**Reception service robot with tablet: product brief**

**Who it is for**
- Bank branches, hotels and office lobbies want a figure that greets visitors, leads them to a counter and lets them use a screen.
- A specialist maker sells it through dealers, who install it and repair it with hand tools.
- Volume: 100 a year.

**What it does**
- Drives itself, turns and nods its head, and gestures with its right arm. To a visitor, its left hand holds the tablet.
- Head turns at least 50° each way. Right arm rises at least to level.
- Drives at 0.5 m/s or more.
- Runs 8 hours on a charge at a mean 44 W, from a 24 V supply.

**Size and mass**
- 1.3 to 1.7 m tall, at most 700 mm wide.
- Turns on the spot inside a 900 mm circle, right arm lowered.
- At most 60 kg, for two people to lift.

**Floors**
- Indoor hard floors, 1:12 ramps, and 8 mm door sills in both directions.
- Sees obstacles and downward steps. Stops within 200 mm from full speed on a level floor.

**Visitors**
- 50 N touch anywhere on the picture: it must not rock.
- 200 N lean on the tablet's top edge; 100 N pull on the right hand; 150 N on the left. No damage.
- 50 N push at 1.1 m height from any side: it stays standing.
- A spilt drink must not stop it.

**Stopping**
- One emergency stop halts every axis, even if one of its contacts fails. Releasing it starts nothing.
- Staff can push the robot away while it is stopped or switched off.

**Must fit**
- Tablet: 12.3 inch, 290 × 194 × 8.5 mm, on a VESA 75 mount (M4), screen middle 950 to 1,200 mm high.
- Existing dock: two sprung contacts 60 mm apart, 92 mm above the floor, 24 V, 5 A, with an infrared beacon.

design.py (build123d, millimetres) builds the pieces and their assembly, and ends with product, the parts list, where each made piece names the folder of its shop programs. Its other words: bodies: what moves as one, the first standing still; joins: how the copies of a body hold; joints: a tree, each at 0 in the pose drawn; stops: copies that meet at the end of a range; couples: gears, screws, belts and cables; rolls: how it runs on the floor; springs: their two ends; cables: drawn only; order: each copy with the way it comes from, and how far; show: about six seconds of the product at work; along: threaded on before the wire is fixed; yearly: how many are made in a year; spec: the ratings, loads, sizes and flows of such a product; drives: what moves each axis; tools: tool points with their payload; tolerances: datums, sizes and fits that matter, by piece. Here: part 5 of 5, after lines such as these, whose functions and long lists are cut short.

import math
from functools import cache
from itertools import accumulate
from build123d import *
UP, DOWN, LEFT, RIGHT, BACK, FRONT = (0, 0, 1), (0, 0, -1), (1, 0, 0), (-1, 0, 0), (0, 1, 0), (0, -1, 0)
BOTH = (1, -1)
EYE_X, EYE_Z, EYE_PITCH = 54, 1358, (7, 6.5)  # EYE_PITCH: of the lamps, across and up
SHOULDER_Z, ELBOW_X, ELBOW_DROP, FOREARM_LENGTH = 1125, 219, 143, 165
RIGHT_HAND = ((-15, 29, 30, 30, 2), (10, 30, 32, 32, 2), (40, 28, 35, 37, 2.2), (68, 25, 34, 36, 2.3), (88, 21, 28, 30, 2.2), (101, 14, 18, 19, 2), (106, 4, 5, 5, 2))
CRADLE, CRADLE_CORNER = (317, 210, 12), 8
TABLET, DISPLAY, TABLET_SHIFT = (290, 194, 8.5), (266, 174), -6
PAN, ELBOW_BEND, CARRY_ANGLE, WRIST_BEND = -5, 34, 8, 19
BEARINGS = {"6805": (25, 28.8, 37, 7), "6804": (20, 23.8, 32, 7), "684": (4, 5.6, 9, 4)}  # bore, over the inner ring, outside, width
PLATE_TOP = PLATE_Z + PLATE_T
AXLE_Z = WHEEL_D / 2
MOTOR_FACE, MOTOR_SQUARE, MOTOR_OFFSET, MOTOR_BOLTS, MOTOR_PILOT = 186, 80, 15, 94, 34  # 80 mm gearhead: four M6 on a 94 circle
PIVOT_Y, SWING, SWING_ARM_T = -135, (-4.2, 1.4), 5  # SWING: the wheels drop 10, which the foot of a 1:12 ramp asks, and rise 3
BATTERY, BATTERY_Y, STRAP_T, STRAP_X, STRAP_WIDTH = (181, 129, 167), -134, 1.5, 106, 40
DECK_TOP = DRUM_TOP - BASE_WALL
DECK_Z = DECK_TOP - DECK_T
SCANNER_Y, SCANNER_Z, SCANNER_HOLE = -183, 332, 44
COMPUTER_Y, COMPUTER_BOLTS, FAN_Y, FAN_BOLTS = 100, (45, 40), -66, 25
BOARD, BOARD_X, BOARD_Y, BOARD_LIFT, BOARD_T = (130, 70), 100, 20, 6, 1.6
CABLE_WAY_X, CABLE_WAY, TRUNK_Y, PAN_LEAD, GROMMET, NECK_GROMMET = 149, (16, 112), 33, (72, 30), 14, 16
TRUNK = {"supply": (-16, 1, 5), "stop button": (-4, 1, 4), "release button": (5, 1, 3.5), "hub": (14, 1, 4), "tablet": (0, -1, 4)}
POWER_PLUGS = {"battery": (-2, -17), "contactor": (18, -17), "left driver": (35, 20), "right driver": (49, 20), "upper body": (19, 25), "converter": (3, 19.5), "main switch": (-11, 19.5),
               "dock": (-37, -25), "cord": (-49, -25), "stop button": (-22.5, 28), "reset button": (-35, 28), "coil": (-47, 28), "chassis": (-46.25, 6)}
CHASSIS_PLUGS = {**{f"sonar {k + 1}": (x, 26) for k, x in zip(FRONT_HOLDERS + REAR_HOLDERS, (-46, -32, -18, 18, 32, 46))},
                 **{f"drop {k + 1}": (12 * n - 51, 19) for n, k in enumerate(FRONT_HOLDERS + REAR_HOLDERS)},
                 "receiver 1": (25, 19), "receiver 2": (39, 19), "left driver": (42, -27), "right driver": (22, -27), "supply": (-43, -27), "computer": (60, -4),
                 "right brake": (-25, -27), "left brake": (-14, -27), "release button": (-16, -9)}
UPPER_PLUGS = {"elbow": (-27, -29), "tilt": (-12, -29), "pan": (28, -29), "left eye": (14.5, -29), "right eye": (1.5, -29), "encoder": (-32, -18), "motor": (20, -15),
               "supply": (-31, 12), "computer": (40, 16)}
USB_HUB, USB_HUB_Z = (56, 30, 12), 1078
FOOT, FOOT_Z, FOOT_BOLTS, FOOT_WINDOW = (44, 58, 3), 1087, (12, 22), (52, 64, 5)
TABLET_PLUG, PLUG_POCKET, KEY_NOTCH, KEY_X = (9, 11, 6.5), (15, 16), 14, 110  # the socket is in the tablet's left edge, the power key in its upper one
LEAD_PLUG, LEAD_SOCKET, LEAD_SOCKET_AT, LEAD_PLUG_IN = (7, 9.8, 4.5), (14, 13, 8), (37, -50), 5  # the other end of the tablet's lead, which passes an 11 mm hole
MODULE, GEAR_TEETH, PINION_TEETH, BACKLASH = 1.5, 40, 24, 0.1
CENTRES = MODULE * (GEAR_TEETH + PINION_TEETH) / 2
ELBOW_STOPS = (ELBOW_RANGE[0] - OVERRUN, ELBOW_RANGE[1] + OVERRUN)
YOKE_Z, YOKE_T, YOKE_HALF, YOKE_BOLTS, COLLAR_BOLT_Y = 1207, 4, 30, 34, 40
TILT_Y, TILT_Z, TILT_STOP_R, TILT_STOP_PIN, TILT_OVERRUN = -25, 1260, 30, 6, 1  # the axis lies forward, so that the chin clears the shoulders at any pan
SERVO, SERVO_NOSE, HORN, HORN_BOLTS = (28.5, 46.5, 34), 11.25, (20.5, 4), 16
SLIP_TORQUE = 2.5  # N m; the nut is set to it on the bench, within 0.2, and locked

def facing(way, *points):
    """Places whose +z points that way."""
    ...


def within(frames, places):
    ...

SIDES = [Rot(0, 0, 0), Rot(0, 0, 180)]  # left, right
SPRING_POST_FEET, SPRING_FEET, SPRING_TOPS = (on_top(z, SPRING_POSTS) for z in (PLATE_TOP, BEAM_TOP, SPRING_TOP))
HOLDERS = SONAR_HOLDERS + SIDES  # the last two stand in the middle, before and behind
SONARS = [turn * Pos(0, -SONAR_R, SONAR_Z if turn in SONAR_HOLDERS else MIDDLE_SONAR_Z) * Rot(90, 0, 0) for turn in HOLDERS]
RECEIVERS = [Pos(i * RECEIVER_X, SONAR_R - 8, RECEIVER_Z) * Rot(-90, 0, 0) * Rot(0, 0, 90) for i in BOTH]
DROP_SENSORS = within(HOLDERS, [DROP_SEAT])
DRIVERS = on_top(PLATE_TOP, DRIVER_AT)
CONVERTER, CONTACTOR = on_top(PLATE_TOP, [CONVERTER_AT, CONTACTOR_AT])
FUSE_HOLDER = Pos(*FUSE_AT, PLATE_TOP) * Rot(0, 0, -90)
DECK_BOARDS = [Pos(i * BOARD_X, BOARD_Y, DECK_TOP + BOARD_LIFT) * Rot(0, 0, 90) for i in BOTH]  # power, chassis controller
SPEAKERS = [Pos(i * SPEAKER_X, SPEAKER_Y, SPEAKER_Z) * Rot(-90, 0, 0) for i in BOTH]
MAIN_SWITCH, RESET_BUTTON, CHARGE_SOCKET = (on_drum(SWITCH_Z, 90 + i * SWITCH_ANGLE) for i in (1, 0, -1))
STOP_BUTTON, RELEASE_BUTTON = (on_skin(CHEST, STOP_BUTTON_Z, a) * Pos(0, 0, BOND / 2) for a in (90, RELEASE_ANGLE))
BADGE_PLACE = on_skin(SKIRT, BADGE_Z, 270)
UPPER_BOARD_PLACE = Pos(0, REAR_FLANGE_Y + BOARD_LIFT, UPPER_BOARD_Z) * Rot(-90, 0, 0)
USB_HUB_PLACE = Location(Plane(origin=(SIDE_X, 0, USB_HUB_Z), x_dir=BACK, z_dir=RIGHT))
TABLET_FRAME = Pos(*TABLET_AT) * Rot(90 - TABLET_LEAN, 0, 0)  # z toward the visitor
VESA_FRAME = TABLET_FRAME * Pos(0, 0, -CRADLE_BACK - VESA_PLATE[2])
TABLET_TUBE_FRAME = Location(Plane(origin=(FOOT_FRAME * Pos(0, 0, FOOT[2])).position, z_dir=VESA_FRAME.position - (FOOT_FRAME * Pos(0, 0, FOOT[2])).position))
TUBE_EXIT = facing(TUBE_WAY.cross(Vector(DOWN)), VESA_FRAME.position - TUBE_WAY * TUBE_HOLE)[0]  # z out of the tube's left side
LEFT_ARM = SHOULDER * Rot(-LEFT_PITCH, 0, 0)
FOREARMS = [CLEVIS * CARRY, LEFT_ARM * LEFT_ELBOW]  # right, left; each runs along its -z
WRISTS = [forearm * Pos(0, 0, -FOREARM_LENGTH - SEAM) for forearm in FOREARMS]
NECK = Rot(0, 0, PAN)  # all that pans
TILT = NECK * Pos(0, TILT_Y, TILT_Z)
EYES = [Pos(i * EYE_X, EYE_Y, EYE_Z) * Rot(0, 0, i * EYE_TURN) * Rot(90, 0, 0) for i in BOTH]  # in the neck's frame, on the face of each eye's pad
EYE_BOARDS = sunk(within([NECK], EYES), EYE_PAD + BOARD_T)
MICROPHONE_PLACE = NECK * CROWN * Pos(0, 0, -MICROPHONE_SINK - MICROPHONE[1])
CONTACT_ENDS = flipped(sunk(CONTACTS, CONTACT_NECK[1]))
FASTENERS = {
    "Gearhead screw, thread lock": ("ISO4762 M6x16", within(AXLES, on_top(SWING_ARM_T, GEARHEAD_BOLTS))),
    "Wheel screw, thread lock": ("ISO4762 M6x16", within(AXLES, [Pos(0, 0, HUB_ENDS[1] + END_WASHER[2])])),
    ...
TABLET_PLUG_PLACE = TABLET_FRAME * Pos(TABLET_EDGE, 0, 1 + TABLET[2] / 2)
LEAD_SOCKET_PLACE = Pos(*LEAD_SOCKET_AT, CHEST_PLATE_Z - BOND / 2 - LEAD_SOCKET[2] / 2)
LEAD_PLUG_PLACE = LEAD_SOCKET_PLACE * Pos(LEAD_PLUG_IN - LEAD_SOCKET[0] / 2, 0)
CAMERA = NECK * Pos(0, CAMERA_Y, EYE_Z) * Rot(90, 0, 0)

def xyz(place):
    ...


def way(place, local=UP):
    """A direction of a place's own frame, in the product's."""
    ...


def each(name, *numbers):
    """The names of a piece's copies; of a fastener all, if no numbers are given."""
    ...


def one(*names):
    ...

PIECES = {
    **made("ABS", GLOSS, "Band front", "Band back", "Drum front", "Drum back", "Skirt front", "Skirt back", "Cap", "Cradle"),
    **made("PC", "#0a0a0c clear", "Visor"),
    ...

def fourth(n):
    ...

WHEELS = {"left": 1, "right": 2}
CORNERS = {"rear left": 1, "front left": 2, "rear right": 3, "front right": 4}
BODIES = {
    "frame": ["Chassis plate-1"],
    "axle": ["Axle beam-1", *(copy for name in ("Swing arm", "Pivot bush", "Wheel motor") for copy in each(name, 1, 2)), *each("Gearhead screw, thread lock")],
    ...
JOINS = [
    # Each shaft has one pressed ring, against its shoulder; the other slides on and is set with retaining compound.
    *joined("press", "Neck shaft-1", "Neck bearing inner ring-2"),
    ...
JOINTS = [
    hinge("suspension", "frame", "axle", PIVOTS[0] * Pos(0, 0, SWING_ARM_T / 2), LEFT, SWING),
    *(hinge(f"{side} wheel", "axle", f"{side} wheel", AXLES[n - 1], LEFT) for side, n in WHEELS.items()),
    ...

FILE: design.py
# ---------------------------------------------------------------- order of assembly
def put(direction, travel, *copies):
    return {"put": list(copies), "from": list(direction), "travel": travel}


def first(*copies):
    return {"put": list(copies)}


def drive_in(name, *numbers):
    """The steps that put in these fasteners, each along its own axis."""
    standard, places = FASTENERS[name]
    steps = {}
    for copy in each(name, *numbers):
        steps.setdefault(tuple(way(places[int(copy.split("-")[1]) - 1])), []).append(copy)
    return [put(direction, float(standard.split("x")[1]) + 2, *copies) for direction, copies in steps.items()]


def by_path(copy, *moves):
    """moves: a direction and a distance each, from the copy's place outward."""
    return {"put": [copy], "path": [[v * distance for v in direction] for direction, distance in moves]}


def group(name, steps, direction, travel, *more):
    """Built aside, and then put in as one."""
    return [{"group": name, "steps": steps}, by_path("@" + name, (direction, travel), *more) if more else put(direction, travel, "@" + name)]


def bearing(name, n):
    return f"{name} bearing outer ring-{n}", f"{name} bearing inner ring-{n}"


def wheel_drive(n, out, inward):
    return [put(inward, 10, f"Pivot bush-{n}"), put(inward, 50, f"Wheel motor-{n}", f"Wheel motor shaft-{n}"), *drive_in("Gearhead screw, thread lock", *fourth(n)),
            put(out, 40, f"Wheel hub-{n}", f"Tyre-{n}"), put(out, 15, f"End washer-{n}"), *drive_in("Wheel screw, thread lock", n)]


def castor(n):
    return [put(DOWN, 70, *(f"Castor {part}-{n}" for part in ("plate", "fork", "wheel"))), *drive_in("Castor screw, thread lock", *fourth(n))]


def sensors(n, holder):
    """A holder with its sonar and its drop sensor."""
    inward = way(SONARS[n - 1], DOWN)
    return [put(inward, 30, holder), put(inward, 30, f"Sonar-{n}", *each("Sonar mesh", 2 * n - 1, 2 * n)), *drive_in("Sonar screw", 2 * n - 1, 2 * n),
            put(way(DROP_SENSORS[n - 1], DOWN), 50, f"Drop sensor-{n}"), *drive_in("Sensor screw", n)]


def panel(name, place):
    return [put(way(place), 40, f"{name}-1"), put(way(place, DOWN), 35, f"{name} nut-1")]


def with_inserts(name, cover, numbers, direction, travel=60, *more):
    return group(name, [first(cover), *drive_in("Arm insert", *numbers)], direction, travel, *more)


def forearm_covers(n):
    frame = FOREARMS[n - 1]
    return [*with_inserts(f"forearm cover {n}", f"Forearm front-{n}", (2 * n + 3, 2 * n + 4), way(frame, (0, -0.8, -0.6))), put(way(frame, DOWN), 45, ("Right hand-1", "Left hand-1")[n - 1]),
            put(way(frame, BACK), 60, f"Forearm back-{n}"), *drive_in("Cover screw", 2 * n + 1, 2 * n + 2)]


AHEAD, BEHIND, HEAD_LEFT, HEAD_RIGHT = (way(NECK, d) for d in (FRONT, BACK, LEFT, RIGHT))
# The leads have no steps here. Head, right arm and tablet are plugged in and tried before the rear chest, the rear skirt and the hatch go on, last of all
ORDER = [
    first("Chassis plate-1"),
    put(UP, 10, *each("Spring post", 1, 2)), *drive_in("Spring post screw, thread lock", 1, 2), put(UP, 95, *each("Droop buffer", 1, 2)),
    *group("swing axle", [first("Axle beam-1"), put(LEFT, 10, "Swing arm-1"), put(RIGHT, 10, "Swing arm-2"), *wheel_drive(1, LEFT, RIGHT), *wheel_drive(2, RIGHT, LEFT)], UP, 170),
    put(UP, 50, *each("Pivot block", 1, 2)), put(LEFT, 25, "Pivot screw, thread lock-1"), put(RIGHT, 25, "Pivot screw, thread lock-2"), *drive_in("Pivot block screw, thread lock"),
    put(UP, 45, *each("Buffer", 1, 2)), put(UP, 50, *each("Wheel spring", 1, 2)), put(UP, 10, *each("Spring seat", 1, 2)), *drive_in("Spring post screw, thread lock", 3, 4),
    *(step for n in CORNERS.values() for step in castor(n)),
    put(UP, 120, "Column-1"), *drive_in("Column screw", *fourth(1)),
    put(UP, 60, *each("Wheel driver", 1, 2), *one("Converter", "Contactor", "Fuse holder", "Battery tray")), *drive_in("Unit screw, thread lock"),
    put(UP, 40, "Battery-1"), put(UP, 10, "Battery pad-1"), put(UP, 190, "Battery strap-1"), *drive_in("Strap screw"),
    put(UP, 40, *each("Post", 1, 2, 3, 4)), *drive_in("Post screw", *fourth(1)),
    *group("front band", [first("Band front-1"), *sensors(1, "Sonar holder-1"), *sensors(2, "Sonar holder-2"), *sensors(5, "Middle sonar holder-1"),
                          put(RIGHT, 30, "Band block-1"), put(LEFT, 30, "Band block-2"), *drive_in("Seam insert", 9, 10)], FRONT, 330),
    *group("rear band", [first("Band back-1"), *sensors(3, "Sonar holder-3"), *sensors(4, "Sonar holder-4"), *sensors(6, "Contact block-1"), put(BACK, 30, *each("Dock contact", 1, 2)),
                         put(FRONT, 10, *each("Ring terminal", 1, 2)), put(FRONT, 10, *each("Contact washer", 1, 2)), *drive_in("Contact screw"),
                         put(FRONT, 25, *each("Dock receiver", 1, 2)), *drive_in("Sensor screw", 7, 8)], BACK, 300),
    *drive_in("Seam screw", 9, 10), *drive_in("Holder screw"),
    *group("deck", [first("Deck-1"), *group("scanner", [first("Scanner bracket-1"), put(UP, 80, "Laser scanner-1"), *drive_in("Scanner screw")], DOWN, 20), *drive_in("Scanner bracket screw"),
                    put(DOWN, 25, "Fan-1"), *drive_in("Fan screw"), put(UP, 20, "Computer-1"), *drive_in("Computer screw"), put(UP, 10, *each("Board spacer", *range(1, 13))),
                    put(UP, 20, "Power board-1", "Chassis controller-1"), *drive_in("Board screw", *range(1, 13))], UP, 600),
    *drive_in("Post screw", *fourth(2)), put(UP, 520, *each("Slot nut", 1, 2)), put(UP, 60, *each("Gusset", 1, 2)), *drive_in("Gusset bolt"), put(DOWN, 15, *each("Lock nut", 1, 2)),
    *drive_in("Gusset screw"), put(UP, 240, "Slot nut-3"), put(UP, 60, "Slot nut-4"), put(LEFT, 50, *each("Cable clip", 1, 2)),
    put(LEFT, 10, *each("Clip washer", 1, 2)), *drive_in("Clip screw"),
    *group("front drum", [first("Drum front-1"), put(RIGHT, 30, "Drum block-1"), put(LEFT, 30, "Drum block-2"), *drive_in("Seam insert", 1, 2)], UP, 40, (FRONT, 330)),
    *group("rear drum", [first("Drum back-1"), *panel("Main switch", MAIN_SWITCH), *panel("Reset button", RESET_BUTTON), *panel("Charge socket", CHARGE_SOCKET)], BACK, 300), *drive_in("Seam screw", 1, 2),
    put(UP, 20, "Skirt floor-1"), *drive_in("Drum screw"),
    *group("waist", [first("Waist plate-1"), put(UP, 10, *each("Chest rod", 1, 2, 3, 4)), *drive_in("Rod screw", *fourth(1))], UP, 20), *drive_in("Column screw", *fourth(2)),
    put(UP, 360, "Hip-1"), *drive_in("Hip screw"),
    *group("front skirt", [first("Skirt front-1"), put(RIGHT, 30, "Skirt foot-1", "Skirt block-1"), put(LEFT, 30, "Skirt foot-2", "Skirt block-2"), *drive_in("Seam insert", 3, 4, 5, 6),
                           put(way(BADGE_PLACE), 10, "Badge-1"), put(BACK, 140, "Waist seal-1")], UP, 8, (FRONT, 240)),
    *drive_in("Skirt foot screw"),
    *group("chest plate", [first("Chest plate-1"), put(BACK, 10, "Grommet-1"), put(DOWN, 10, *one("Lead socket", "Lead plug")),
                           put(BACK, 10, *each("Board spacer", *fourth(4))), put(BACK, 20, "Upper controller-1"), *drive_in("Board screw", *fourth(4))], UP, 120),
    *drive_in("Rod screw", *fourth(2)),
    # The shoulder's pressed bearing goes onto its shaft first, by a sleeve on the inner ring.
    *group("shoulder", [first("Right side plate-1"), put(RIGHT, 16, "Stop pin-2"), put(RIGHT, 10, "Stop sleeve-2"),
                        *group("shoulder spindle", [first("Shoulder shaft-1"), put(LEFT, 52, *bearing("Shoulder", 1)), put(LEFT, 45, "Shoulder spacer-1"), put(LEFT, 30, *bearing("Shoulder", 2)),
                                                    put(LEFT, 50, "Shoulder housing-1")], LEFT, 90),
                        *drive_in("Shoulder housing screw"), put(LEFT, 20, *one("Shoulder encoder", "Shoulder encoder rotor")), *drive_in("Encoder screw"),
                        *drive_in("Rotor set screw, thread lock"),
                        put(LEFT, 80, *one("Shoulder motor", "Shoulder motor shaft")), *drive_in("Shoulder motor screw, thread lock"), put(UP, 8, "Shoulder key-1"),
                        put(RIGHT, 80, "Shoulder gear-1"), put(RIGHT, 25, "Shoulder pinion-1"), *drive_in("Set screw, thread lock", 1, 2)], UP, 100),
    *group("left shoulder", [first("Left side plate-1"), put(LEFT, 10, "Arm socket-1"), *drive_in("Socket screw"), put(RIGHT, 10, "USB hub-1"), *drive_in("USB hub screw")], UP, 100), *drive_in("Side plate screw"),
    put(RIGHT, 80, "Shoulder ring-1"), put(LEFT, 70, "Shoulder ring-2"), *drive_in("Ring screw"),
    *group("neck", [first("Neck plate-1"), put(DOWN, 16, "Stop pin-1"), put(DOWN, 10, "Stop sleeve-1"),
                    *group("neck spindle", [first("Neck shaft-1"), put(DOWN, 65, "Neck housing-1"), put(DOWN, 65, *bearing("Neck", 2)), put(DOWN, 56, "Neck spacer-1"), put(DOWN, 38, *bearing("Neck", 1))], UP, 35),
                    *drive_in("Neck housing screw"), put(DOWN, 30, "Neck gear-1"), *drive_in("Set screw, thread lock", 3), put(UP, 40, "Servo-1", "Servo horn-1"), *drive_in("Servo screw", *fourth(1)),
                    put(DOWN, 30, "Neck pinion-1"), *drive_in("Pinion screw, thread lock"), put(UP, 10, "Grommet-2"), put(DOWN, 10, "Neck grommet-1")], UP, 60),
    *drive_in("Neck plate screw"),
    *group("front chest", [first("Chest front-1"), put(BACK, 40, "Chest block-1"), put(RIGHT, 20, "Chest seam block-1"), put(LEFT, 20, "Chest seam block-2"), *drive_in("Seam insert", 7, 8),
                           put(FRONT, 100, "Vest left-1", "Vest right-1")], FRONT, 110), *drive_in("Chest screw", 1, 2),
    put(UP, 10, "Yoke-1"), *drive_in("Yoke screw, thread lock"), put(UP, 90, "Collar-1"), *drive_in("Collar screw"),
    *group("head frame", [first("Head frame-1"), put(DOWN, 10, "Head fork-1"), *drive_in("Fork screw"),
                          put(UP, 10, *each("Fork nut", *fourth(1))), put(BEHIND, 10, "Grommet-3"), put(UP, 10, "Neck grommet-2"),
                          put(HEAD_LEFT, 10, "Servo-2", "Servo horn-2"), *drive_in("Servo screw", *fourth(2))], UP, 50),
    *drive_in("Tilt horn screw, thread lock"), put(HEAD_RIGHT, 8, *bearing("Tilt", 1)), put(HEAD_RIGHT, 12, "Idler screw, thread lock-1"),
    *group("tilt stop", [first("Tilt stop screw, thread lock-1"), put(HEAD_LEFT, 12, "Tilt stop sleeve-1")], HEAD_RIGHT, 14),
    *group("face", [first("Face mask-1"), *drive_in("Face insert"), *drive_in("Eye insert"), put(BEHIND, 45, "Camera-1"), put(BEHIND, 25, *each("Eye board", 1, 2)), *drive_in("Eye screw"),
                    *(put(way(NECK * eye), 20, f"Eye ring-{n}") for n, eye in zip((1, 2), EYES)),
                    put(way(MICROPHONE_PLACE, DOWN), 10, "Microphone gasket-1"), put(way(MICROPHONE_PLACE, DOWN), 15, "Microphone array-1"), *drive_in("Microphone screw"),
                    put(AHEAD, 130, "Visor-1"), put(AHEAD, 130, "Jaw-1"), put(HEAD_RIGHT, 20, "Ear block left-1"),
                    put(HEAD_LEFT, 20, "Ear block right-1"), *drive_in("Ear insert")], AHEAD, 160),
    *drive_in("Face screw"), put(BEHIND, 140, "Cap-1"), put(HEAD_LEFT, 30, "Ear left-1"), put(HEAD_RIGHT, 30, "Ear right-1"), *drive_in("Ear screw"),
    put(UP, 8, "Shoulder key-2"),
    *group("right arm", [first("Upper arm link-1"), put(FRONT, 10, "Arm hub-1"), *drive_in("Hub screw, thread lock"),
                         *group("elbow bracket", [first("Elbow bracket-1"), put(RIGHT, 10, "Elbow stud-1"), *drive_in("Stud screw, thread lock"), *drive_in("Elbow stop screw, thread lock")], FRONT, 10),
                         *drive_in("Elbow bracket screw, thread lock"),
                         *group("forearm", [first("Elbow clevis-1"), put(way(FOREARMS[0], DOWN), 10, "Forearm rod-1"), *drive_in("Clevis screw, thread lock")], RIGHT, 5, (FRONT, 50)),
                         *group("elbow drive", [first("Servo-3", "Servo horn-3"), put(RIGHT, 10, "Clutch hub-1"), *drive_in("Elbow horn screw, thread lock"),
                                                *(put(RIGHT, 15, copy) for copy in ("Friction washer-1", "Clutch lever-1", "Friction washer-2", "Clutch plate-1", "Disc spring-1", "Clutch nut, thread lock-1"))],
                                FRONT, 60),
                         *drive_in("Elbow servo screw, thread lock"), *drive_in("Lever screw, thread lock")], RIGHT, 30),
    *drive_in("Set screw, thread lock", 4), *with_inserts("right cover", "Right arm front-1", (1, 2), (0, -1, 0.6)), put(BACK, 60, "Right arm back-1"), *drive_in("Right cover screw"), *forearm_covers(1),
    *group("left arm", [first("Left arm core-1"), *with_inserts("left cover", "Left arm front-1", (3, 4), way(LEFT_ARM, FRONT), 12, (way(FOREARMS[1], DOWN), 190))], LEFT, 40),
    *drive_in("Core pin"), put(way(LEFT_ARM, BACK), 60, "Left arm back-1"), *drive_in("Cover screw", 1, 2), *forearm_covers(2),
    *group("bracket", [first("Bracket tube-1"), put(BACK, 10, "Bracket foot-1"), put(way(VESA_FRAME), 10, "VESA plate-1")], FRONT, 30), *drive_in("Foot screw"),
    *group("tablet", [first("Cradle back-1"), put(way(TABLET_FRAME), 10, "Tablet pad-1"),
                      *group("plugged tablet", [first("Tablet-1", "Tablet screen-1"), put(LEFT, 10, "Tablet plug-1")], way(TABLET_FRAME), 10), put(way(TABLET_FRAME), 15, "Cradle-1"),
                      *drive_in("Cradle screw")], way(TABLET_FRAME, BACK), 25, (way(TABLET_FRAME), 40)),
    *drive_in("VESA screw"),
    *group("rear chest", [first("Chest back-1"), put(FRONT, 50, *one("Lower back block", "Upper back block")), *panel("Stop button", STOP_BUTTON), *panel("Release button", RELEASE_BUTTON)], BACK, 110),
    *drive_in("Chest screw", 3, 4, 5, 6), *drive_in("Seam screw", 7, 8),
    *group("rear skirt", [first("Skirt back-1"), put(FRONT, 140, "Waist seal-2"), *group("hatch frame", [first("Hatch frame-1"), *drive_in("Hatch insert")], FRONT, 60),
                          *group("speakers", [first("Speaker holder-1"), put(FRONT, 20, *each("Loudspeaker", 1, 2)), *drive_in("Speaker screw")], FRONT, 60)], BACK, 220),
    *drive_in("Seam screw", 3, 4, 5, 6), put(BACK, 40, "Hatch-1"), *drive_in("Hatch screw"),
]

# ---------------------------------------------------------------- cables
def cable(d, finish, *corners):
    """A cable along these corners, each bent round; a body's name among them holds for the corners after it."""
    holder, points = "frame", []
    for corner in corners:
        if isinstance(corner, str):
            holder = corner
        else:
            points.append((holder, corner.position if isinstance(corner, Location) else Vector(corner)))
    legs = [b[1] - a[1] for a, b in zip(points, points[1:])]
    tangents = [0, *(math.tan(math.radians(a.get_angle(b)) / 2) for a, b in zip(legs, legs[1:])), 0]
    radii = [min(8 * d, 0.98 * leg.length / (s + t + 1e-9)) for leg, s, t in zip(legs, tangents, tangents[1:])]
    through = [(*points[0], legs[0])]
    for k, (holder, point) in enumerate(points[1:-1]):
        back = max(min(radii[k : k + 2]) * tangents[k + 1], 1)
        through += [(holder, point - legs[k].normalized() * back, legs[k]), (holder, point + legs[k + 1].normalized() * back, legs[k + 1])]
    through.append((*points[-1], legs[-1]))
    return {"d": d, "finish": finish, "through": [[holder, xyz(Pos(point)), [round(v, 4) for v in leg.normalized()]] for holder, point, leg in through]}


def out_of(place, length):
    """The first two corners of a lead that leaves along the place's +z."""
    return [place, place * Pos(0, 0, length)]


def into(place, length):
    return out_of(place, length)[::-1]


def pad(board, at, shift=0.0):
    return board * Pos(at[0] + shift, at[1], BOARD_T)


def below_deck(board, at, y, z, rise=34, row=-1, shift=0.0):
    """From a plug up, over the board's edge, and down through the deck's cable way at y, in its inner (-1) or outer (1) row, to this height."""
    plug = pad(board, at, shift)
    x = math.copysign(CABLE_WAY_X + 4 * row, plug.position.X)
    return [*out_of(plug, rise), (x, y, plug.position.Z + rise), (x, y, z)]


def trunk(name, low, high):
    """Up the column, through both clips."""
    x, side, _ = TRUNK[name]
    return [(x, side * TRUNK_Y, low), (x, side * TRUNK_Y, high)]


def terminal(unit, x, height):
    return unit * Pos(x, 0, height + 8)


def port(k):
    """One of the row of sockets on the computer."""
    return Pos(12 * k, COMPUTER_Y - 49.5, DECK_TOP + 36)


def upper(name):
    return out_of(pad(UPPER_BOARD_PLACE, UPPER_PLUGS[name]), 17)


def through_neck(x, y):
    """Up the hollow shaft, where it twists, and on across the tilt axis."""
    return [(x, y, 1111), "neck", NECK * Pos(x, y, YOKE_Z + 14), TILT * Pos(x, y, -10), "head"]


def hub_socket(y, length):
    return out_of(terminal(USB_HUB_PLACE, y, USB_HUB[2]), length)


def behind(place, depth):
    """The place on a part's back, with +z pointing away from it."""
    return place * Pos(0, 0, -depth) * Rot(180, 0, 0)


def sonar_lead(n, z, *via):
    at, near = CHASSIS_PLUGS[f"sonar {n}"], behind(SONARS[n - 1] * Pos(0, 7), 8)
    return cable(3, GREY, *below_deck(CONTROLLER, at, BOARD_Y + at[0], z, 26), *via, HOLDERS[n - 1] * Pos(14, -232, 245), *into(near, 30))


def drop_lead(n, z, *via):
    at = CHASSIS_PLUGS[f"drop {n}"]
    return cable(3, GREY, *below_deck(CONTROLLER, at, BOARD_Y + at[0], z, 36, 1), *via, *within([HOLDERS[n - 1]], [Pos(-18, -240, 235), Pos(-7, -256, 105)]),
                 *into(behind(DROP_SENSORS[n - 1], 5), 12))


RED, BLACK, GREY = "red plastic", "black rubber", "grey plastic"
POWER, CONTROLLER = DECK_BOARDS
BATTERY_POLES = [Pos(x, BATTERY_Y + 29, PLATE_TOP + STRAP_T + BATTERY[2] + 10) for x in (-69, -61)]  # plus, minus

# Rails
#   24 V pack, 23 A at peak   battery (25 Ah) - 25 A fuse - power board
#   charging   dock contacts (5 A, 5.8 h with the robot on) and socket (2 A), each by diodes of its own, so that neither is ever live from the other or the pack - 7.5 A fuse - pack
#   24 V logic, 5 A fuse   pack - main switch - converter
#   24 V control, 2 A fuse   logic - chassis controller, upper controller, and the contactor's coil
#   coil   control - the stop button's first contact - the reset button, or the contactor's auxiliary contact, which holds it in - coil - a transistor that opens while a cord charger is plugged in.
#       That transistor closes 0.15 s late; meanwhile 15 ohm charge the motors' rail, so that the contactor closes on about 3 V.
#   24 V enable, 0.4 A   coil - a transistor that the stop button's second contact holds on, to ground - both wheel drivers' enable inputs, and the brakes
#   24 V motors   pack - contactor - a 10 A fuse for each wheel driver (7.6 A at peak); and a 5 A fuse and a transistor, which the second contact also holds on, for the upper controller
#       So either contact alone stops every axis and closes the brakes, and a short between the two blows the control fuse.
#   24 V standby, 0.75 A resettable fuse   logic fuse, ahead of the main switch - the release button - the brakes
#   12 V, 6 A   converter - computer, which passes it on to the scanner, the fan and the tablet
#   5 V   a regulator on each controller, for its sensors, and one for the eyes
#   frame   the power board's ground, by one of its screws to the deck
# Loads and inputs
#   wheel motors with their encoders   a driver each, by one cable of phases and signals; the chassis controller feeds its logic and sets its speed
#   brakes (0.17 A each)   a lead each from the chassis controller, which switches their return; no motor can feed them.
#       While the release button beside the stop button is held they are open, so that a stopped or switched-off robot can be pushed away.
#   shoulder motor (1.7 A)   the upper controller's bridge, which limits it to 2.7 A; its encoder, the controller's serial input
#   pan, tilt and elbow servos with their encoders (0.7 A each)   the upper controller's RS-485 plugs, each behind a resettable 1.1 A fuse
#   eye boards (0.17 A each)   5 V, data, clock and a select line each, from the upper controller to their matrix drivers
#   six sonars, fired in turn; six drop sensors; two dock receivers; the levels of dock, cord, stop button, enable and motors' rail   the chassis controller's plugs.
#       It doesn't drive again if enable or the motors' rail has stayed up after a stop.
#   scanner, tablet, chassis controller   the computer's USB; camera, microphones, upper controller   the hub in the chest; loudspeakers   the computer's amplifier
CABLES = [
    cable(3.6, RED, *out_of(BATTERY_POLES[0], 25), *into(terminal(FUSE_HOLDER, -12, 20), 150)),
    cable(3.6, RED, *below_deck(POWER, POWER_PLUGS["battery"], 22, 300, shift=3.6), (100, -121, 268), (-60, -138, 262), *into(terminal(FUSE_HOLDER, 12, 20), 130)),
    cable(3.6, BLACK, *below_deck(POWER, POWER_PLUGS["battery"], 14, 325, shift=-3.6), (105, -85, 290), *into(BATTERY_POLES[1], 30)),
    cable(5, BLACK, *below_deck(POWER, POWER_PLUGS["main switch"], 6, 275, 52, 1), (153, 130, 275), (10, 175, 240), *into(behind(MAIN_SWITCH, 30), 45)),
    cable(3, GREY, *below_deck(POWER, POWER_PLUGS["reset button"], -2, 265, 52, 1), (153, 140, 265), (40, 185, 220), *into(behind(RESET_BUTTON, 24), 45)),
    cable(4, BLACK, *below_deck(POWER, POWER_PLUGS["cord"], -29, 236, 30, 1), (153, 150, 236), *into(behind(CHARGE_SOCKET, 20), 45)),
    *(cable(2.5, colour, *below_deck(POWER, POWER_PLUGS["dock"], y, z, 30, 1, shift), (153, 170, z), end * Pos(0, 95, 40), *into(end * facing(BACK, (0, 15, 2.1))[0], 30))
      for colour, end, shift, y, z in zip((RED, BLACK), CONTACT_ENDS, (2.75, -2.75), (-14, -20), (252, 244))),
    *(cable(3.6, RED, *below_deck(POWER, POWER_PLUGS["contactor"], 38 + 3.6 * i, 328 + 5 * i, shift=3.6 * i), (40, 62 + 4 * i, 310 + 5 * i), *into(terminal(CONTACTOR, -13 * i, 42), 120)) for i in BOTH),
    cable(3.5, BLACK, *below_deck(POWER, POWER_PLUGS["coil"], -9, 250, 44), (50, 45, 235), *into(terminal(CONTACTOR, 0, 42), 80)),
    cable(6, BLACK, *below_deck(POWER, POWER_PLUGS["left driver"], 55, 345, 45), *into(terminal(DRIVERS[0], 22, 28), 90)),
    cable(6, BLACK, *below_deck(POWER, POWER_PLUGS["right driver"], 68, 365, 45), (30, 85, 345), *into(terminal(DRIVERS[1], 22, 28), 90)),
    *(cable(7, BLACK, *out_of(terminal(driver, 0, 28), 95), "axle", *into(turn * Pos(MOTOR_FACE - 78, 0, AXLE_Z + MOTOR_OFFSET + 38), 51)) for turn, driver in zip(SIDES, DRIVERS)),
    *(cable(3, BLACK, *below_deck(CONTROLLER, CHASSIS_PLUGS[f"{side} brake"], y, z, 46), (x, -36, z), "axle", *into(turn * Pos(MOTOR_FACE - 109, 0, AXLE_Z + MOTOR_OFFSET + 28), 50))
      for side, turn, x, y, z in zip(WHEELS, SIDES, (0, -90), (22, 12), (222, 236))),
    cable(5, BLACK, *below_deck(POWER, POWER_PLUGS["converter"], 29, 300, 46), *into(terminal(CONVERTER, 12, 22), 70)),
    cable(4, BLACK, *out_of(terminal(CONVERTER, -12, 22), 70), (4, 26.5, 270), (4, 26.5, 470), *into(port(1), 35)),
    cable(5, BLACK, *out_of(pad(POWER, POWER_PLUGS["chassis"]), 30), (0, -55, 440), *into(pad(CONTROLLER, CHASSIS_PLUGS["supply"]), 30)),
    sonar_lead(1, 330), sonar_lead(2, 310, (-110, -135, 300)), sonar_lead(5, 292, (-118, -150, 282)),
    sonar_lead(3, 300, (-140, 140, 300), (0, 195, 295)), sonar_lead(4, 315), sonar_lead(6, 330, (-135, 150, 325)),
    drop_lead(1, 300), drop_lead(2, 280, (-135, -120, 275), (0, -180, 272)), drop_lead(5, 262, (-135, -165, 266)),
    drop_lead(3, 262, (-153, 150, 262), (0, 190, 262)), drop_lead(4, 274), drop_lead(6, 283, (-153, 135, 280), (-20, 200, 286)),
    *(cable(3, GREY, *below_deck(CONTROLLER, CHASSIS_PLUGS[f"receiver {n}"], y, z, 36, 1), (-153, 120, z), receiver * Pos(-130, -18 * i, -45), *into(behind(receiver, 5), 25))
      for n, i, receiver, y, z in zip((1, 2), BOTH, RECEIVERS, (45, 58), (340, 352))),
    *(cable(4, GREY, *out_of(pad(CONTROLLER, CHASSIS_PLUGS[f"{side} driver"]), rise), (x, 26.5, 407 + rise), (x, 26.5, 220), *into(terminal(driver, -22, 28), 60))
      for side, x, rise, driver in zip(WHEELS, (-1, -9), (46, 38), DRIVERS)),
    cable(3.5, BLACK, *out_of(pad(CONTROLLER, CHASSIS_PLUGS["computer"]), 70), *into(port(-4), 42)),
    cable(4, BLACK, *out_of(port(4), 40), (40, -27, 475), (9, -27, 450), (9, -27, 345), (60, -110, 345), *into(facing(LEFT, (25, SCANNER_Y, 345))[0], 35)),
    cable(3, BLACK, *out_of(port(-3), 40), (-36, -27, 475), (-9, -27, 450), (-9, -27, 360), (-48, -40, 360), *into(facing(RIGHT, (-30, FAN_Y, DECK_Z - 10))[0], 18)),
    *(cable(3, BLACK, *out_of(port(2 * i), 90), *into(behind(speaker, 22), 40)) for i, speaker in zip(BOTH, SPEAKERS)),
    cable(4, BLACK, *out_of(port(3), 70), (36, -TRUNK_Y, 560), *trunk("tablet", 620, 945), (66, -44, 990), *into(LEAD_SOCKET_PLACE * facing(LEFT, (LEAD_SOCKET[0] / 2, 0, 0))[0], 24)),
    cable(4, BLACK, *out_of(LEAD_PLUG_PLACE * facing(RIGHT, (-LEAD_PLUG[0], 0, 0))[0], 8), (-9, -39, 1036), (0, -40, FOOT_Z), TABLET_TUBE_FRAME, *out_of(TUBE_EXIT, 20),
          *into(behind(TABLET_PLUG_PLACE * Pos(TABLET_PLUG[0] - 3.5, 0), TABLET_PLUG[2] / 2 + 4), 24)),
    cable(4, BLACK, *out_of(port(0), 60), *trunk("hub", 560, 950), (30, 6, 1015), *hub_socket(6, 40)[::-1]),
    cable(3.5, BLACK, *hub_socket(-18, 26), (30, -3, 1105), *through_neck(3.5, -2.5), TILT * Pos(3.5, -2.5, EYE_Z - TILT_Z), CAMERA * Pos(0, 0, -8)),
    cable(3.5, BLACK, *hub_socket(-6, 18), (42, 4, 1107), *through_neck(3.5, 2.5), TILT * Pos(3.5, 2.5, 130), *into(behind(MICROPHONE_PLACE, 0), 30)),
    cable(3.5, BLACK, *hub_socket(18, 20), (58, 52, 1066), (62, 60, 1000), *upper("computer")[::-1]),
    cable(5, BLACK, *out_of(pad(POWER, POWER_PLUGS["upper body"]), 130), (20, 48, 575), *trunk("supply", 620, 932), (-70, 38, 955),
          *into(pad(UPPER_BOARD_PLACE, UPPER_PLUGS["supply"]) * facing(RIGHT, (0, 0, 2.5))[0], 42)),
    cable(4, GREY, *out_of(pad(POWER, POWER_PLUGS["stop button"]), 170), (36, 40, 620), *trunk("stop button", 650, 965), (-60, 34, 1010), (-58, 60, 1050), (0, 62, 1085),
          STOP_BUTTON * Pos(0, 0, -25) * Pos(way(STOP_BUTTON.inverse(), (0, 0, -10.5)))),
    cable(3.5, GREY, *out_of(pad(CONTROLLER, CHASSIS_PLUGS["release button"]), 150), (-30, 52, 600), *trunk("release button", 640, 965), (74, 36, 1010), (74, 60, 1055), (48, 68, 1085),
          RELEASE_BUTTON * Pos(0, 0, -18) * Pos(way(RELEASE_BUTTON.inverse(), (0, 0, -7.5)))),
    cable(4, BLACK, *upper("motor"), (14, 66, SHOULDER_Z - CENTRES), (14, 20, SHOULDER_Z - CENTRES)),
    cable(3, GREY, *upper("encoder"), (-55, 58, SHOULDER_Z), (-55, 23, SHOULDER_Z)),
    cable(3, BLACK, *upper("pan"), (40, 64, 1070), (*PAN_LEAD, 1110), (*PAN_LEAD, 1176), (PAN_LEAD[0], SERVO[0] / 2, 1176)),
    cable(3, BLACK, *upper("elbow"), (-27, 66, 1075), (-27, 20, 1112), (-27, 0, SHOULDER_Z), (-50, 0, SHOULDER_Z), "upper arm", (-190, 0, SHOULDER_Z), (-214, 0, 1075),
          (-222, 0, 1040), (-222, 0, SHOULDER_Z - ELBOW_DROP + SERVO[1] - SERVO_NOSE)),
    cable(3, BLACK, *upper("tilt"), (-12, 66, 1068), (-4, 34, 1104), *through_neck(-1.5, 4), TILT * Pos(-1.5, 4, 22), TILT * Pos(14, 56, 24),
          *into(TILT * facing(BACK, (51, SERVO[0] / 2, 24))[0], 42)),
    *(cable(3.5, BLACK, *upper(f"{side} eye"), (x, 66, 1064), (x + 3, 32, 1103), *through_neck(x, y), TILT * Pos(x, y, 76), *into(behind(board, 0), 55))
      for side, (x, y), board in zip(("left", "right"), ((-1.5, -4), (-4.2, 0)), EYE_BOARDS)),
]


def fits(face, *seats):
    """A piece's round seats about z, each a size class, a diameter and a height; the first and the face are its datums."""
    return {"general": "ISO 2768-mK", "datums": [face, [0, seats[0][1] / 2, seats[0][2]]], "features": [{"at": [0, d / 2, z], "size": size, "ra": 0.8} for size, d, z in seats]}


# The shafts' pressed seats are drawn 0.01 over the bore, so js6 on them is k6; what slides on has 0.02 off the shaft.
TOLERANCES = {
    "Shoulder shaft": fits([0, 11, 92], ("js6", 20.01, 88), ("h6", 19.98, 65), ("h6", 19.98, 135)),
    "Neck shaft": fits([0, 13.5, -17], ("js6", 25.01, -20), ("h6", 24.98, -47)),
    "Shoulder housing": fits([0, 20, 0], ("H7", BEARINGS["6804"][2], 15)),
    "Neck housing": fits([0, 22, 0], ("H7", BEARINGS["6805"][2], 15)),
    "Shoulder gear": fits([0, -15, 0], ("H7", 20, 5)),
    "Neck gear": fits([-20, 0, 0], ("H7", 25, 5)),
    "Shoulder pinion": fits([0, -10, 0], ("H7", 8, 5)),
    "Arm hub": fits([0, -15, 0], ("H7", 20, 5)),
    "together": [["Arm socket", "Left arm core"]],
}
GEAR_RATIO = GEAR_TEETH / PINION_TEETH
product = {
    "name": "Reception service robot with tablet",
    "yearly": 100,
    "pieces": PIECES,

    "bodies": BODIES,
    "joins": JOINS,
    "joints": JOINTS,
    "stops": [{"joint": "suspension", "at": end, "between": ["Axle beam-1", buffer]} for end, buffer in zip(SWING, one("Droop buffer", "Buffer"))]
             + [{"joint": "elbow clutch", "at": end - ELBOW_BEND, "between": ["Elbow clevis-1", stop]} for end, stop in zip(ELBOW_STOPS, one("Elbow bracket", "Elbow stop screw, thread lock"))],
    "springs": [{"copy": f"Wheel spring-{n}", "from": ["axle", xyz(foot)], "to": ["frame", xyz(top)]} for n, foot, top in zip(WHEELS.values(), SPRING_FEET, SPRING_TOPS)],
    "couples": [{"follows": "pan pinion", "drive": "neck pan", "ratio": -GEAR_RATIO, "between": ["Neck pinion-1", "Neck gear-1"]},
                {"follows": "shoulder rotor", "drive": "right shoulder", "ratio": -GEAR_RATIO, "between": ["Shoulder pinion-1", "Shoulder gear-1"]}],
    "rolls": {"along": list(FRONT), "wheels": [*([f"{side} wheel", f"Tyre-{n}"] for side, n in WHEELS.items()), *([f"{corner} castor wheel", f"Castor wheel-{n}"] for corner, n in CORNERS.items())]},
    # The servos' peak is their stall torque, and their rating a third of it; the elbow's clutch slips before its servo stalls. The shoulder's peak is set by its bridge's current limit. Each wheel's brake holds 5 N m; a 1:12 ramp asks 2.
    "drives": [
        *({"joint": f"{side} wheel", "by": [f"Wheel motor-{n}", f"Wheel motor shaft-{n}"], "rated": 8, "peak": 16, "speed": 360, "brake": True} for side, n in WHEELS.items()),
        {"joint": "neck pan", "by": ["Servo-1", "Servo horn-1"], "rated": 1.5, "peak": 5, "speed": 60},
        {"joint": "head tilt", "by": ["Servo-2", "Servo horn-2"], "rated": 1.1, "peak": 3.3, "speed": 45},
        {"joint": "right shoulder", "by": ["Shoulder motor-1", "Shoulder motor shaft-1"], "rated": 6, "peak": 11, "speed": 60},
        {"joint": "right elbow", "by": ["Servo-3", "Servo horn-3"], "rated": 1.1, "peak": SLIP_TORQUE, "speed": 60},
    ],
    "tools": [{"on": "Right hand-1", "at": xyz(WRISTS[0] * Rot(0, -WRIST_BEND, 0) * Pos(0, 0, -RIGHT_HAND[-1][0] + 1)), "payload_kg": 0}],
    "cables": CABLES,
    "order": ORDER,
    "tolerances": TOLERANCES,
    "show": [{"light": True, "seconds": 0.5},
             {"move": {"roll": 400}, "seconds": 1.5},
             {"move": {"neck pan": -35, "head tilt": 12, "right shoulder": 75, "right elbow": 45}, "seconds": 1.5},
             {"move": {"right elbow": -10, "head tilt": -8}, "seconds": 0.8},
             {"move": {"neck pan": 35, "right elbow": 45}, "seconds": 1},
             {"move": {"neck pan": 0, "head tilt": 0, "right shoulder": 0, "right elbow": 0}, "seconds": 1.3}],
    "spec": {"size": [None, None, 1500], "grams": 50500, "volts": 24, "watts": 44, "run_hours": 8, "mates": [["VESA plate-1", "VESA 75"]],
             "loads": [{"on": "Tablet screen-1", "newtons": 50, "way": way(TABLET_FRAME, DOWN), "at": xyz(TABLET_FRAME * Pos(TABLET_SHIFT, 0, TABLET[2] + 1))},
                       {"on": "Cradle-1", "newtons": 200, "way": list(DOWN), "at": xyz(TABLET_FRAME * Pos(0, CRADLE[1] / 2, CRADLE[2] / 2))},  # a visitor leans on it
                       {"on": "Right hand-1", "newtons": 100, "way": list(DOWN), "at": xyz(WRISTS[0] * Pos(0, 0, -50))},  # a handshake
                       {"on": "Left hand-1", "newtons": 150, "way": list(DOWN), "at": xyz(WRISTS[1] * Pos(0, 0, -40))}]},
}
